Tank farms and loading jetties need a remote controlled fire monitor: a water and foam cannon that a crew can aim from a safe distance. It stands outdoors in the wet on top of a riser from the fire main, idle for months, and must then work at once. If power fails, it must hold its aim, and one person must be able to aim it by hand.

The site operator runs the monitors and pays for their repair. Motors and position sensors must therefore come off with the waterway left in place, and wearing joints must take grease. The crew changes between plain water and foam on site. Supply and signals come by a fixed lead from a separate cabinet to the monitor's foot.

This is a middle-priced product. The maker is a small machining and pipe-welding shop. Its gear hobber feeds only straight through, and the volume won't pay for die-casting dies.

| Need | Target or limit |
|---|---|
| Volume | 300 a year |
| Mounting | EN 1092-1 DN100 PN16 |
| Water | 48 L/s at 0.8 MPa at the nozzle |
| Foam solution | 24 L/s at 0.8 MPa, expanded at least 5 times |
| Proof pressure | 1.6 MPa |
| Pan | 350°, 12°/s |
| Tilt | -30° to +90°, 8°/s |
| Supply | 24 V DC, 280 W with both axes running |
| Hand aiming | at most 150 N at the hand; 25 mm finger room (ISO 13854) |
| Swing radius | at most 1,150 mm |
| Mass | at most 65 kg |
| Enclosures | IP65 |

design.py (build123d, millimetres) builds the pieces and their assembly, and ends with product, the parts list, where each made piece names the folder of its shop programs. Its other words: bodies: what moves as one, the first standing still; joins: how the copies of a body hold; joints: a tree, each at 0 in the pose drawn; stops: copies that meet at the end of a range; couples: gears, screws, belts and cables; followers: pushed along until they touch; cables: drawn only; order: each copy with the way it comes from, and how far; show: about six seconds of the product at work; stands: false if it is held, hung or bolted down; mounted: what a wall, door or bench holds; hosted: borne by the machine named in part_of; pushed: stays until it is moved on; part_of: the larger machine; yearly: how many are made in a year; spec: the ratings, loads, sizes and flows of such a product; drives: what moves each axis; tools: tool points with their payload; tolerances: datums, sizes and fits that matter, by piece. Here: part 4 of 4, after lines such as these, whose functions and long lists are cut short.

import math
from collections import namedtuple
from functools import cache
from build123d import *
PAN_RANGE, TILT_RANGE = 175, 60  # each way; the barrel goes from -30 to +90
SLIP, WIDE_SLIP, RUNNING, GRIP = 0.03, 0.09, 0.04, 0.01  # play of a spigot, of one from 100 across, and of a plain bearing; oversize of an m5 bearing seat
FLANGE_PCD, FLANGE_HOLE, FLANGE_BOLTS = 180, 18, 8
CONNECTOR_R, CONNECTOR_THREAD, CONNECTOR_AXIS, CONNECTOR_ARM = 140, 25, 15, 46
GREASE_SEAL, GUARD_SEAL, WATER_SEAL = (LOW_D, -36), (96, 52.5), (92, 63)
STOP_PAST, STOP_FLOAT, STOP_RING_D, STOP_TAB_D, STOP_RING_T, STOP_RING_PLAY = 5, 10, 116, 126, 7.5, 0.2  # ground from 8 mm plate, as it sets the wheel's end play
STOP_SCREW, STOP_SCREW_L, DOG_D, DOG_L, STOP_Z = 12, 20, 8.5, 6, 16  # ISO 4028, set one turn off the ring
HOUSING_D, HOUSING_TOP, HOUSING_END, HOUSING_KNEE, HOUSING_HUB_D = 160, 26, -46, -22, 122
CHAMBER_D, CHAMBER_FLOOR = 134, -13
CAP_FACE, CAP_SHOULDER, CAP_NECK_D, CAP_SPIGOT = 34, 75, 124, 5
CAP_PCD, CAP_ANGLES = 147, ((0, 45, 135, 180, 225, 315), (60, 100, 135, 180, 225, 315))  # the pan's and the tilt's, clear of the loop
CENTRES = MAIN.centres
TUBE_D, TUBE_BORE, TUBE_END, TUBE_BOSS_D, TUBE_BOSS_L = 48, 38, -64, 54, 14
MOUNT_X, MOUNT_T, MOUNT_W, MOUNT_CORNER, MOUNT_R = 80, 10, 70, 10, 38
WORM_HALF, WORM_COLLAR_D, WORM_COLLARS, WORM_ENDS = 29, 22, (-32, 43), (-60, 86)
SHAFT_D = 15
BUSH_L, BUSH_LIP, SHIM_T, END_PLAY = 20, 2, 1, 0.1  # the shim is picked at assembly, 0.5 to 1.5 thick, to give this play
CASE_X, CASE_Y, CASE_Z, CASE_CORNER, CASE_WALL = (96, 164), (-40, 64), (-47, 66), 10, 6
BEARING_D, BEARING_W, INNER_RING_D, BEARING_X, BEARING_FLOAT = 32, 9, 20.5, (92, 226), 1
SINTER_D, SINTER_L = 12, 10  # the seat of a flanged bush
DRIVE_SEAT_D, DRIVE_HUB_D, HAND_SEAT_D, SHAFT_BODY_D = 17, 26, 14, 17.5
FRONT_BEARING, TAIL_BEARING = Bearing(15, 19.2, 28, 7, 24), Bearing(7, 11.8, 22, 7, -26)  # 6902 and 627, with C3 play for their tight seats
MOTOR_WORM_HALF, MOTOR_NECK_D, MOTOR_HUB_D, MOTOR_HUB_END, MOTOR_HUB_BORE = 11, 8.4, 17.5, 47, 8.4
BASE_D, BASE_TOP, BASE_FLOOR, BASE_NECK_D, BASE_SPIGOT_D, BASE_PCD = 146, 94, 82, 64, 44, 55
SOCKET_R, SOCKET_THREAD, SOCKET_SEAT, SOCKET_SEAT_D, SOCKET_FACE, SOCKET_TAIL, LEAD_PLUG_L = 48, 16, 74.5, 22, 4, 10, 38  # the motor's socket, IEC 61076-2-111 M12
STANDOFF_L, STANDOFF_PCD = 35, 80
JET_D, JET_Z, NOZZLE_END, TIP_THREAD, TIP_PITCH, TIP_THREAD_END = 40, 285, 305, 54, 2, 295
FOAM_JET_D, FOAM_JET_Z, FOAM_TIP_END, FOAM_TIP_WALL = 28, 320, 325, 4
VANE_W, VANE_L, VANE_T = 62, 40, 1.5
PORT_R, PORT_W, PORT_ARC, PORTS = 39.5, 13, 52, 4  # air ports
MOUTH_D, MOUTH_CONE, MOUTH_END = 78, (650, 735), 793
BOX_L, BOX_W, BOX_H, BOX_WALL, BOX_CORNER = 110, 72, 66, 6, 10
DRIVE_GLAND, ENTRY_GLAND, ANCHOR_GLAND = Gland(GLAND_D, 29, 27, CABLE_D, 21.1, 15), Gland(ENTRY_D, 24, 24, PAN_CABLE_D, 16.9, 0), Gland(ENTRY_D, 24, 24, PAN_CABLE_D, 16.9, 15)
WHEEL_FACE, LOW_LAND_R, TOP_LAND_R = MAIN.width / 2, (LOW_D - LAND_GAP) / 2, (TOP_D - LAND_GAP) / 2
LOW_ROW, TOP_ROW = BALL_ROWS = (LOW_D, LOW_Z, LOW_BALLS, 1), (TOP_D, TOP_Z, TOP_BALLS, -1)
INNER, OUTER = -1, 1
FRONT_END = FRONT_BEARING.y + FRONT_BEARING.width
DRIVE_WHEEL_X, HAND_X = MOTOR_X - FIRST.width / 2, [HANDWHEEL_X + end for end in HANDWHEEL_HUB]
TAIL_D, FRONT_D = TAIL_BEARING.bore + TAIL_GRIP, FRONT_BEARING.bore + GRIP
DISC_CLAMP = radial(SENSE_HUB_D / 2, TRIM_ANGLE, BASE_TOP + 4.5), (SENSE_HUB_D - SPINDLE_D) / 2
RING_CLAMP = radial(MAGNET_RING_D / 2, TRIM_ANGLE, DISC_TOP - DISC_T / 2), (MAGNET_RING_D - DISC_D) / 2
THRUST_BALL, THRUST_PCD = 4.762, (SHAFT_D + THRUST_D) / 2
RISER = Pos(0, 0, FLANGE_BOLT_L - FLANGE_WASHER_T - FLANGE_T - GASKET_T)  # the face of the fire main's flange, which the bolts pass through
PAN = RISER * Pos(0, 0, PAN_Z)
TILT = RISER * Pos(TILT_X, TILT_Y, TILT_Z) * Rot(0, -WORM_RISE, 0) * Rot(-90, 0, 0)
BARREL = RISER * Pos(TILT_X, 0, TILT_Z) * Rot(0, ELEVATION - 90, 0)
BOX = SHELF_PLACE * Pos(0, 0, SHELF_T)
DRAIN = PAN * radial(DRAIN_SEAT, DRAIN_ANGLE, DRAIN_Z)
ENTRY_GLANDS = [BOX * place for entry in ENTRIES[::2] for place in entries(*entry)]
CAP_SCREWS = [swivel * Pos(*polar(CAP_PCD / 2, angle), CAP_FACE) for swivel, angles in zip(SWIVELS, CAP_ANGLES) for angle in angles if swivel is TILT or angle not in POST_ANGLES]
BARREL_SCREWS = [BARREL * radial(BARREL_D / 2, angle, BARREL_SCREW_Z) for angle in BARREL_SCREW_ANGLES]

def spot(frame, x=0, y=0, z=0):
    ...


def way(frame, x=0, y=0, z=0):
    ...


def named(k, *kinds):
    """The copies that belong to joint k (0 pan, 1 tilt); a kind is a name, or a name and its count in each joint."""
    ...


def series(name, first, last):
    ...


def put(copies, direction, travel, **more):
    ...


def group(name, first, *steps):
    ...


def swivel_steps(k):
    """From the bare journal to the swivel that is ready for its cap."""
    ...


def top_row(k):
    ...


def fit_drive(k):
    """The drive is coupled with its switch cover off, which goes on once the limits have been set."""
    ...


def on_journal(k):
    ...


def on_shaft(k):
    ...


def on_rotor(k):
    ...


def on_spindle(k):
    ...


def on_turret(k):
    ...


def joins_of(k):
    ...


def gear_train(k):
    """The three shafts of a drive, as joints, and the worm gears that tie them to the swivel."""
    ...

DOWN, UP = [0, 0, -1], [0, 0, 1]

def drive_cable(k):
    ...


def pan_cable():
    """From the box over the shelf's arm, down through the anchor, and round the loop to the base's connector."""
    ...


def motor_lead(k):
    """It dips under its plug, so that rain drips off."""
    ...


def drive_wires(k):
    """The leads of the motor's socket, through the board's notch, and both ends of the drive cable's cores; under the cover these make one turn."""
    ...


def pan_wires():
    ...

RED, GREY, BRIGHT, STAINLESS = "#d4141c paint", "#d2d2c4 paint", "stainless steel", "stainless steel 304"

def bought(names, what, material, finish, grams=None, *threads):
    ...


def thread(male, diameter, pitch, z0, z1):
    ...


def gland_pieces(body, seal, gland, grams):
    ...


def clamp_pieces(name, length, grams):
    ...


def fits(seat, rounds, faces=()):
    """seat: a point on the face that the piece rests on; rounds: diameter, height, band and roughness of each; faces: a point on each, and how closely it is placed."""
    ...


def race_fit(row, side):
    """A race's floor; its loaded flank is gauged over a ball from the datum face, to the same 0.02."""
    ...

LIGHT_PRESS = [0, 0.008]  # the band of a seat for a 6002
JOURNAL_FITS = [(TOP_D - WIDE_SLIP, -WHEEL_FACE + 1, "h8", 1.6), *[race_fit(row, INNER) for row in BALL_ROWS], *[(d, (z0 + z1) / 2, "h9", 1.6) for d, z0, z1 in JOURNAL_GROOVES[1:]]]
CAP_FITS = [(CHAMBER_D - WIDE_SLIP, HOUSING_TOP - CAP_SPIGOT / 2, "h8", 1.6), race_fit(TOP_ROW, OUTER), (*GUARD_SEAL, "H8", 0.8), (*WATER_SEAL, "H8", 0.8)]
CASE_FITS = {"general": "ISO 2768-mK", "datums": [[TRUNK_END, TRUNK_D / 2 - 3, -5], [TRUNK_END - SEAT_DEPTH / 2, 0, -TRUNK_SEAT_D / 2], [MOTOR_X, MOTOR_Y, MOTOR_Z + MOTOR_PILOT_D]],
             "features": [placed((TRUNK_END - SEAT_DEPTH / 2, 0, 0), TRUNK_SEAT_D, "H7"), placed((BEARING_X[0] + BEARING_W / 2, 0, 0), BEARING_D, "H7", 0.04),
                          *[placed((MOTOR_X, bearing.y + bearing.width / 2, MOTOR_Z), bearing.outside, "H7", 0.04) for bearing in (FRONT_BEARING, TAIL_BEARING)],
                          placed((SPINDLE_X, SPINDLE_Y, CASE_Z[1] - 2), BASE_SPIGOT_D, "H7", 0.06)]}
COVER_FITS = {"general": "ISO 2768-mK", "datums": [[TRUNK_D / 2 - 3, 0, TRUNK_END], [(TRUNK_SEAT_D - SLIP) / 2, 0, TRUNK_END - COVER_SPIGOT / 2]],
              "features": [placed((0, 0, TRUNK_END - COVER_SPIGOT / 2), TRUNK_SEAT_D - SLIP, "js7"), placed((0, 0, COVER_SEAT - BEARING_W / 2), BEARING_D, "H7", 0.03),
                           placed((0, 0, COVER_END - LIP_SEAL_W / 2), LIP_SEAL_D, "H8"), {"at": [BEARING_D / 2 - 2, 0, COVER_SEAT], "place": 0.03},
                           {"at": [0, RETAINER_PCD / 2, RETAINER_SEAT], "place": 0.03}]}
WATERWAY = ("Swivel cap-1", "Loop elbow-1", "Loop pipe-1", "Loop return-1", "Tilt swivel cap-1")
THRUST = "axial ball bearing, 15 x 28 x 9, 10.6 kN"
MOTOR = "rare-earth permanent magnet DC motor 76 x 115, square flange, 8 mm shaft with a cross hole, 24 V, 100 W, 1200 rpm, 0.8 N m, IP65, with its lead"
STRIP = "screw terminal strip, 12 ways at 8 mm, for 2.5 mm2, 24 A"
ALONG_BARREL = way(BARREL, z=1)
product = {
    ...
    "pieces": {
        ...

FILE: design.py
        **bought(["Shaft circlip", "Drive circlip"], "shaft circlip DIN 471 15 x 1, groove 14.3 x 1.1", "spring steel", "blackened steel", 0.7),
        **bought("Spindle circlip", "DIN6799 6", "spring steel", "blackened steel"),
        **bought("Bore circlip", "bore circlip DIN 472 28 x 1.2, groove 29.4 x 1.3", "spring steel", "blackened steel", 1.8),
        **bought("Drive pin", "slotted spring pin ISO 8752 3 x 16, heavy duty, 6.32 kN", "spring steel", "blackened steel", 0.5),
        **bought("Race ball", "BALL 8", "stainless steel 420", BRIGHT),
        **bought("Housing ball plug", "ISO4026 M10x20 with thread lock", STAINLESS, BRIGHT), **bought("Cap ball plug", "ISO4026 M10x8 with thread lock", STAINLESS, BRIGHT),
        **bought("Set screw", "ISO4026 M4x5 with thread lock", STAINLESS, BRIGHT),
        **clamp_pieces("Disc screw", DISC_CLAMP[1], 0.25), **clamp_pieces("Ring screw", RING_CLAMP[1], 0.61),
        **bought("Grease nipple", "grease nipple M6, DIN 71412 A, straight, stainless", STAINLESS, BRIGHT, 3.1, thread(True, 6, 1, -5.5, 0)),
        **bought("Relief valve", "grease relief fitting M6, opens at 0.2 bar, stainless", STAINLESS, BRIGHT, 3.2, thread(True, 6, 1, -5.5, 0)),
        **bought(["Thrust housing washer", "Thrust shaft washer"], THRUST, "bearing steel 100Cr6", "ground steel", 9), **bought("Thrust balls", THRUST, "bearing steel 100Cr6", "bright steel", 9),
        **bought("Worm shim", "shim ring 25 x 35 x 1, steel, DIN 988", "steel", "steel", 3.7), **bought("Shaft shim", "shim ring 15 x 21 x 1, steel, DIN 988", "steel", "steel", 1.3),
        **bought(["Shaft bearing inner", "Shaft bearing outer"], "BEARING 6002", "bearing steel 100Cr6", "steel"),
        **bought(["Front bearing inner", "Front bearing outer"], "BEARING 6902, C3", "bearing steel 100Cr6", "steel"),
        **bought(["Tail bearing inner", "Tail bearing outer"], "BEARING 627, C3", "bearing steel 100Cr6", "steel"),
        **bought("Spindle bush", "flanged sintered bush 8 x 12 x 12, flange 16 x 2", "sintered bronze", "bronze", 6.1),
        **bought("Box ring", "sealing ring DIN 7603 5 x 9 x 1, aluminium", "aluminium", "aluminium", 0.1),
        **bought(["Cap screw", "Mount screw"], "ISO4762 M6x20 with thread lock", STAINLESS, RED),
        **bought(["Sump screw", "Cover screw", "Motor screw", "Switch cover screw"], "ISO4762 M5x16 with thread lock", STAINLESS, RED),
        **bought(["Handwheel screw", "Box screw"], "ISO4762 M5x16 with thread lock", STAINLESS, BRIGHT),
        **bought("Base screw", "ISO4762 M5x25 with thread lock", STAINLESS, BRIGHT), **bought("End cap screw", "ISO4762 M4x16 with thread lock", STAINLESS, RED),
        **bought("Lid screw", "ISO4762 M4x16", STAINLESS, BRIGHT), **bought(["Cone screw", "Retainer screw"], "ISO4762 M4x12 with thread lock", STAINLESS, BRIGHT),
        **bought("Bracket screw", "ISO4762 M5x12 with thread lock", STAINLESS, BRIGHT),
        **bought("Breaker screw", "ISO4762 M4x60 with thread lock", STAINLESS, BRIGHT), **bought("Breaker post", "spacer sleeve 4.3 x 8 x 45, stainless", STAINLESS, BRIGHT, 12.7),
        **bought("Barrel screw", "ISO7380 M5x12 with thread lock", STAINLESS, RED), **bought("Shelf screw", "ISO10642 M6x55 with thread lock", STAINLESS, BRIGHT),
        **bought("Board screw", "ISO7045 M3x6", STAINLESS, BRIGHT), **bought("Strip screw", "ISO7045 M2.5x10", STAINLESS, BRIGHT),

        **bought("Handwheel washer", "penny washer M5 x 20 x 1.5, stainless", STAINLESS, RED, 3.4), **bought("Shelf post", "spacer sleeve 6.4 x 15 x 30, stainless", STAINLESS, "blackened steel", 34),
        **bought("Standoff", "brass board pillar M3 x 35, with a 6 mm stud", "brass", "brass", 7.7, thread(True, 3, 0.5, -0.75, -6), thread(False, 3, 0.5, STANDOFF_L, STANDOFF_L - 6)),
        **bought("Motor stator", MOTOR, "steel", RED, 1450), **bought("Motor rotor", MOTOR, "steel", "copper", 850),
        **bought("Angle magnet", "diametral magnet 7.9 x 3, NdFeB, for an absolute encoder", "steel", "nickel", 1.1), **bought("Limit magnet", "MAGNET 4x3", "steel", "nickel"),
        **bought(["Motor supply plug", "Motor lead plug"], "keyed connector JST VH, 2 poles, 10 A, header with its plug", "PA6", "white plastic", 2),
        **bought("Signal plug", "keyed connector JST XH, 5 poles, 3 A, header with its plug", "PA6", "white plastic", 1.2),
        **gland_pieces("Cable gland", "Gland seal", DRIVE_GLAND, (85, 2.4)), **gland_pieces("Entry gland", "Entry seal", ENTRY_GLAND, (46, 1.5)),
        **gland_pieces("Anchor gland", "Anchor seal", ANCHOR_GLAND, (58, 1.5)), **bought("Gland plug", "sealing pin 13 x 20 for an unused gland, polyamide", "PA6", "black plastic", 3),
        **bought("Terminal strip", STRIP, "PA6", "white plastic", 10), **bought("Terminal clamps", STRIP, "brass", "brass", 16),
        **bought("Motor socket", "circular panel socket M12, T-coded, M16 x 1.5 body, with leads, 63 V, 12 A, IP67", "brass", "nickel", 16, thread(True, SOCKET_THREAD, 1.5, 0, -SOCKET_TAIL),
                 thread(False, 12, 1, SOCKET_FACE, SOCKET_FACE - 9)),
        **bought("Motor plug", "circular cable plug M12, T-coded, straight, 63 V, 12 A, IP67", "PA6", "black plastic", 14, thread(True, 12, 1, 0, -7)),
        **bought("Base connector", "angled circular connector M23 with cable clamp, keyed, 4 pins of 16 A and 8 of 5 A, M25 x 1.5 neck, IP67", "zinc", "nickel", 130,
                 thread(True, CONNECTOR_THREAD, 1.5, 0, -10)),
        **bought("Connector nut", "hex lock nut M25x1.5, 30 across flats, 3.5 high", "brass", "nickel", 9.5, thread(False, CONNECTOR_THREAD, 1.5, 0, 3.5)),
    },
    "bodies": {
        "base": ["Inlet flange-1", "Pan journal-1", *on_journal(0), "Connector bracket-1", *series("Bracket screw", 1, 2), "Base connector-1", "Connector nut-1"],
        "pan stop": ["Pan stop ring-1"],
        "turret": [*WATERWAY, *series("Cap screw", 1, len(CAP_SCREWS)), *on_turret(0), *on_turret(1), "Box shelf-1", "Junction box-1", "Terminal strip-1", "Terminal clamps-1", "Lid gasket-1",
                   "Box lid-1", "Anchor gland-1", "Anchor seal-1", *series("Entry gland", 1, 3), *series("Entry seal", 1, 3), *series("Gland plug", 1, 2)],
        "barrel": ["Tilt journal-1", *on_journal(1), "Tilt stop ring-1", "Outlet elbow-1", "Outlet ring-1", "Nozzle washer-1", "Vane-1", "Vane-2", "Nozzle-1", "Tip seal-1", "Air spider-1",
                   "Breaker cross-1", "Breaker cone-1", "Cone screw-1", *series("Breaker post", 1, PORTS), *series("Breaker screw", 1, PORTS), "Barrel tube-1", "Barrel mouth-1",
                   *series("Barrel screw", 1, PORTS)],
        **{f"{name} {shaft}": copies(k) for k, name in enumerate(("pan", "tilt")) for shaft, copies in (("worm", on_shaft), ("rotor", on_rotor), ("spindle", on_spindle))},
    },
    "tolerances": {
        **{name: fits((0, LOW_LAND_R - 2, -WHEEL_FACE), JOURNAL_FITS) for name in ("Pan journal", "Tilt journal")},
        **{name: fits((0, CAP_PCD / 2, HOUSING_TOP), CAP_FITS) for name in ("Swivel cap", "Tilt swivel cap")},
        "Swivel housing": fits((0, CAP_PCD / 2, HOUSING_TOP), [(CHAMBER_D, HOUSING_TOP - CAP_SPIGOT / 2, "H8", 1.6), race_fit(LOW_ROW, OUTER), (*GREASE_SEAL, "H8", 0.8)],
                               [((x, -CENTRES, TUBE_BORE / 2 + 3), 0.1) for x in (TUBE_END, MOUNT_X)]),
        "Worm shaft": fits((0, WORM_COLLAR_D / 2 - 1, WORM_COLLARS[0]), [], [((0, WORM_COLLAR_D / 2 - 1, WORM_COLLARS[1]), 0.1)]),
        "Worm bush": fits((0, THRUST_PCD / 2, 0), [(SHAFT_D, BUSH_L / 2, "H7", 0.8)], [((0, THRUST_PCD / 2, BUSH_L), 0.05)]),
        "Gear case": CASE_FITS, "Bearing cover": COVER_FITS,
        "Drive shaft": fits((0, DRIVE_SEAT_D / 2 + 1, DRIVE_WHEEL_X), [(DRIVE_SEAT_D - SLIP, DRIVE_WHEEL_X + 1, "js7", 1.6), *[(SHAFT_D, x + BEARING_W / 2, LIGHT_PRESS, 0.4) for x in BEARING_X]]),
        "Motor worm": fits((0, MOTOR_HUB_D / 2 - 0.5, FRONT_END), [(d, bearing.y + bearing.width / 2, "js5", 0.4) for d, bearing in ((FRONT_D, FRONT_BEARING), (TAIL_D, TAIL_BEARING))]),
        "Switch base": fits((0, BASE_NECK_D / 2 - 2, CASE_Z[1]), [(BASE_SPIGOT_D - SLIP, CASE_Z[1] - 2, "js7", 1.6), (SINTER_D, CASE_Z[1], "H7", 1.6)]),
    },
    # All welds are TIG. The loop is butt-welded in a jig that holds both caps by spigot and screw holes, and the elbow in one that holds journal and ring.
    # Covers, end caps, motors, glands, sockets and drives go on with flange sealant, but not the switch covers and the lid, which have their seals; the spider's thread,
    # the gears and the races are greased; these films aren't drawn
    "joins": [["Inlet flange-1", "Pan journal-1", "weld"], *[[*pair, "weld"] for pair in zip(WATERWAY, WATERWAY[1:])], ["Tilt journal-1", "Outlet elbow-1", "weld"],
              ["Outlet ring-1", "Outlet elbow-1", "weld"], ["Barrel mouth-1", "Barrel tube-1", "weld"], ["Vane-1", "Vane-2", "weld"], *joins_of(0), *joins_of(1),
              *[[f"Gland plug-{n}", f"Entry seal-{n}", "press"] for n in (1, 2)]],
    "joints": [{"name": "pan", "type": "hinge", "on": "base", "moves": "turret", "at": spot(PAN), "axis": [0, 0, 1], "range": [-PAN_RANGE, PAN_RANGE]},
               {"name": "tilt", "type": "hinge", "on": "turret", "moves": "barrel", "at": spot(TILT), "axis": [0, 1, 0], "range": [-TILT_RANGE, TILT_RANGE]},
               {"name": "pan stop", "type": "hinge", "on": "base", "moves": "pan stop", "at": spot(PAN, z=STOP_Z), "axis": [0, 0, 1], "range": [-STOP_FLOAT, STOP_FLOAT]},
               *gear_train(0)[0], *gear_train(1)[0]],
    "stops": [{"joint": "pan stop", "at": side * STOP_FLOAT, "between": ["Pan stop ring-1", "Wheel key-1"]} for side in (-1, 1)],
    "followers": [{"joint": "pan stop", "between": ["Pan stop ring-1", "Stop screw-1"], "pushed": True}],
    "couples": [*gear_train(0)[1], *gear_train(1)[1]],
    # 0.8 N m x 12 x 50, at 0.8 and 0.42 for the two worm gears, is 161 N m; the controller limits the current to 1.6 times that, and runs the tilt at two thirds of the speed
    "drives": [{"joint": name, "by": named(k, "Motor stator", "Motor rotor"), "rated": 150, "peak": 240, "speed": speed} for k, (name, speed) in enumerate((("pan", 12), ("tilt", 8)))],
    "tools": [{"on": "Barrel mouth-1", "at": spot(BARREL, z=MOUTH_END), "payload_kg": 4}],  # the water and foam, which lie all along elbow and barrel
    # The control cabinet stands apart, with the 24 V 15 A supply, its fuses, two reversing drivers limited to 9 A, and the stop button, whose contactor cuts both drivers.
    # Motor rail, 24 V, 5.5 A a motor (9 A at the limit): driver, base connector, two AWG 16 cores of the pan cable, terminals 1-2 (pan) or 3-4 (tilt), two such cores of the drive cable,
    # board, motor socket, motor lead.
    # Sensor rail, 24 V, 50 mA, fused at 0.5 A: base connector, pan cable, terminals 5-6, two AWG 22 cores, and on each board a regulator for its 5 V rail, 20 mA.
    # Each board's angle encoder (0 to 5 V) and two Hall limit switches (low at the limit) go by three more cores, terminals 7-9 (pan) or 10-12 (tilt) and the pan cable to the cabinet's inputs.
    # The board pulls the limit lines up and the cabinet's inputs pull them down, more weakly: a broken core or a blown fuse reads as "at the limit", and stops the axis.
    # The self-locking main worms hold the aim, so there is no brake. The handwheels turn with the motors, and are for use once the stop button is down.
    # The cabinet's lead plugs into the base connector from below, and doesn't move. Only the pan cable, a twelve-core polyurethane robot cable, crosses a joint.
    "cables": [pan_cable(), drive_cable(0), drive_cable(1), motor_lead(0), motor_lead(1), *drive_wires(0), *drive_wires(1), *pan_wires()],
    "order": [
        group("base", "Inlet flange-1", put("Pan journal-1", UP, 25)),
        group("loop", "Loop pipe-1", put("Loop elbow-1", [0, -1, 0], 15), put("Loop return-1", [0, 1, 0], 15), put("Swivel cap-1", DOWN, 15), put("Tilt swivel cap-1", [0, -1, 0], 15)),
        group("cross", "Vane-1", put("Vane-2", ALONG_BARREL, VANE_L + 5)),
        group("foam tube", "Barrel tube-1", put("Barrel mouth-1", ALONG_BARREL, 10)),
        group("head", "Outlet elbow-1", put("Tilt journal-1", [0, 1, 0], 15), put("Outlet ring-1", ALONG_BARREL, 15), *swivel_steps(1)),
        {"put": ["Flange gasket-1"]}, put("@base", UP, 10), put(series("Flange washer", 1, FLANGE_BOLTS), UP, 10), put(series("Flange bolt", 1, FLANGE_BOLTS), UP, 70),
        group("connector", "Connector bracket-1", put("Base connector-1", UP, 30), put("Connector nut-1", DOWN, 25)), put("@connector", UP, 10), put(series("Bracket screw", 1, 2), UP, 15),
        put("Drain ring-1", way(DRAIN, z=1), 10), put("Drain plug-1", way(DRAIN, z=1), 20), *swivel_steps(0),
        put("@loop", UP, 55), put(series("Cap screw", 1, 4), UP, 25), put(series("Shelf post", 1, 2), UP, 5), put("Box shelf-1", UP, 5), put(series("Shelf screw", 1, 2), UP, 60),
        put(["Anchor gland-1", "Anchor seal-1"], DOWN, 15), *top_row(0),
        put("@head", [0, -1, 0], 55), put(series("Cap screw", 5, 10), [0, 1, 0], 25), *top_row(1), *fit_drive(0), *fit_drive(1),
        group("box", "Junction box-1", put(["Terminal strip-1", "Terminal clamps-1"], UP, BOX_H), put(series("Strip screw", 1, 2), UP, BOX_H),
              *[put([f"Entry gland-{n}", f"Entry seal-{n}"], way(place, z=1), 15) for n, place in enumerate(ENTRY_GLANDS, 1)], put(series("Gland plug", 1, 2), way(BOX, y=-1), 25),
              *[put([f"Cable gland-{n}", f"Gland seal-{n}"], way(BOX, y=1), 15) for n in (3, 4)]),
        put("@box", UP, 10), put(series("Box ring", 1, 2), UP, BOX_H), put(series("Box screw", 1, 2), UP, BOX_H + 10),
        put("Lid gasket-1", UP, 10), put("Box lid-1", UP, 10), put(series("Lid screw", 1, 4), UP, 20),
        put("Nozzle washer-1", ALONG_BARREL, 25), put("@cross", ALONG_BARREL, 25), put("Nozzle-1", ALONG_BARREL, 45), put("Tip seal-1", ALONG_BARREL, 10), put("Air spider-1", ALONG_BARREL, 35),
        group("breaker", "Breaker cross-1", put("Breaker cone-1", way(BARREL, z=-1), 10), put("Cone screw-1", ALONG_BARREL, 15)),
        put(series("Breaker post", 1, PORTS), ALONG_BARREL, 10), put("@breaker", ALONG_BARREL, 30), put(series("Breaker screw", 1, PORTS), ALONG_BARREL, 65), put("@foam tube", ALONG_BARREL, 80),
        *[put(f"Barrel screw-{n + 1}", way(place, z=1), 15) for n, place in enumerate(BARREL_SCREWS)],
    ],
    "show": [{"move": {"pan": -45, "tilt": -25}, "seconds": 1.2}, {"move": {"pan": -45, "tilt": 15}, "seconds": 1}, {"move": {"pan": 60, "tilt": 15}, "seconds": 2},
             {"move": {"pan": 60, "tilt": 45}, "seconds": 0.8}, {"move": {"pan": 0, "tilt": 0}, "seconds": 1.2}],
    "spec": {
        "grams": 55000,
        "volts": 24, "watts": 280, "ip": 65, "use": "outdoor, wet",
        "mates": [["Inlet flange-1", "PCD 180"]],
        "flows": [{"of": "water", "bar": 8, "in": spot(RISER, z=20), "out": spot(BARREL, z=FOAM_TIP_END - 4), "bore": 25}],  # each of the four ways between the vanes; the tip is 28
        "loads": [{"on": "Nozzle-1", "newtons": 2000, "way": way(BARREL, z=-1), "at": spot(BARREL, z=JET_Z)}, {"in": "Loop pipe-1", "bar": 16}],
    },
}
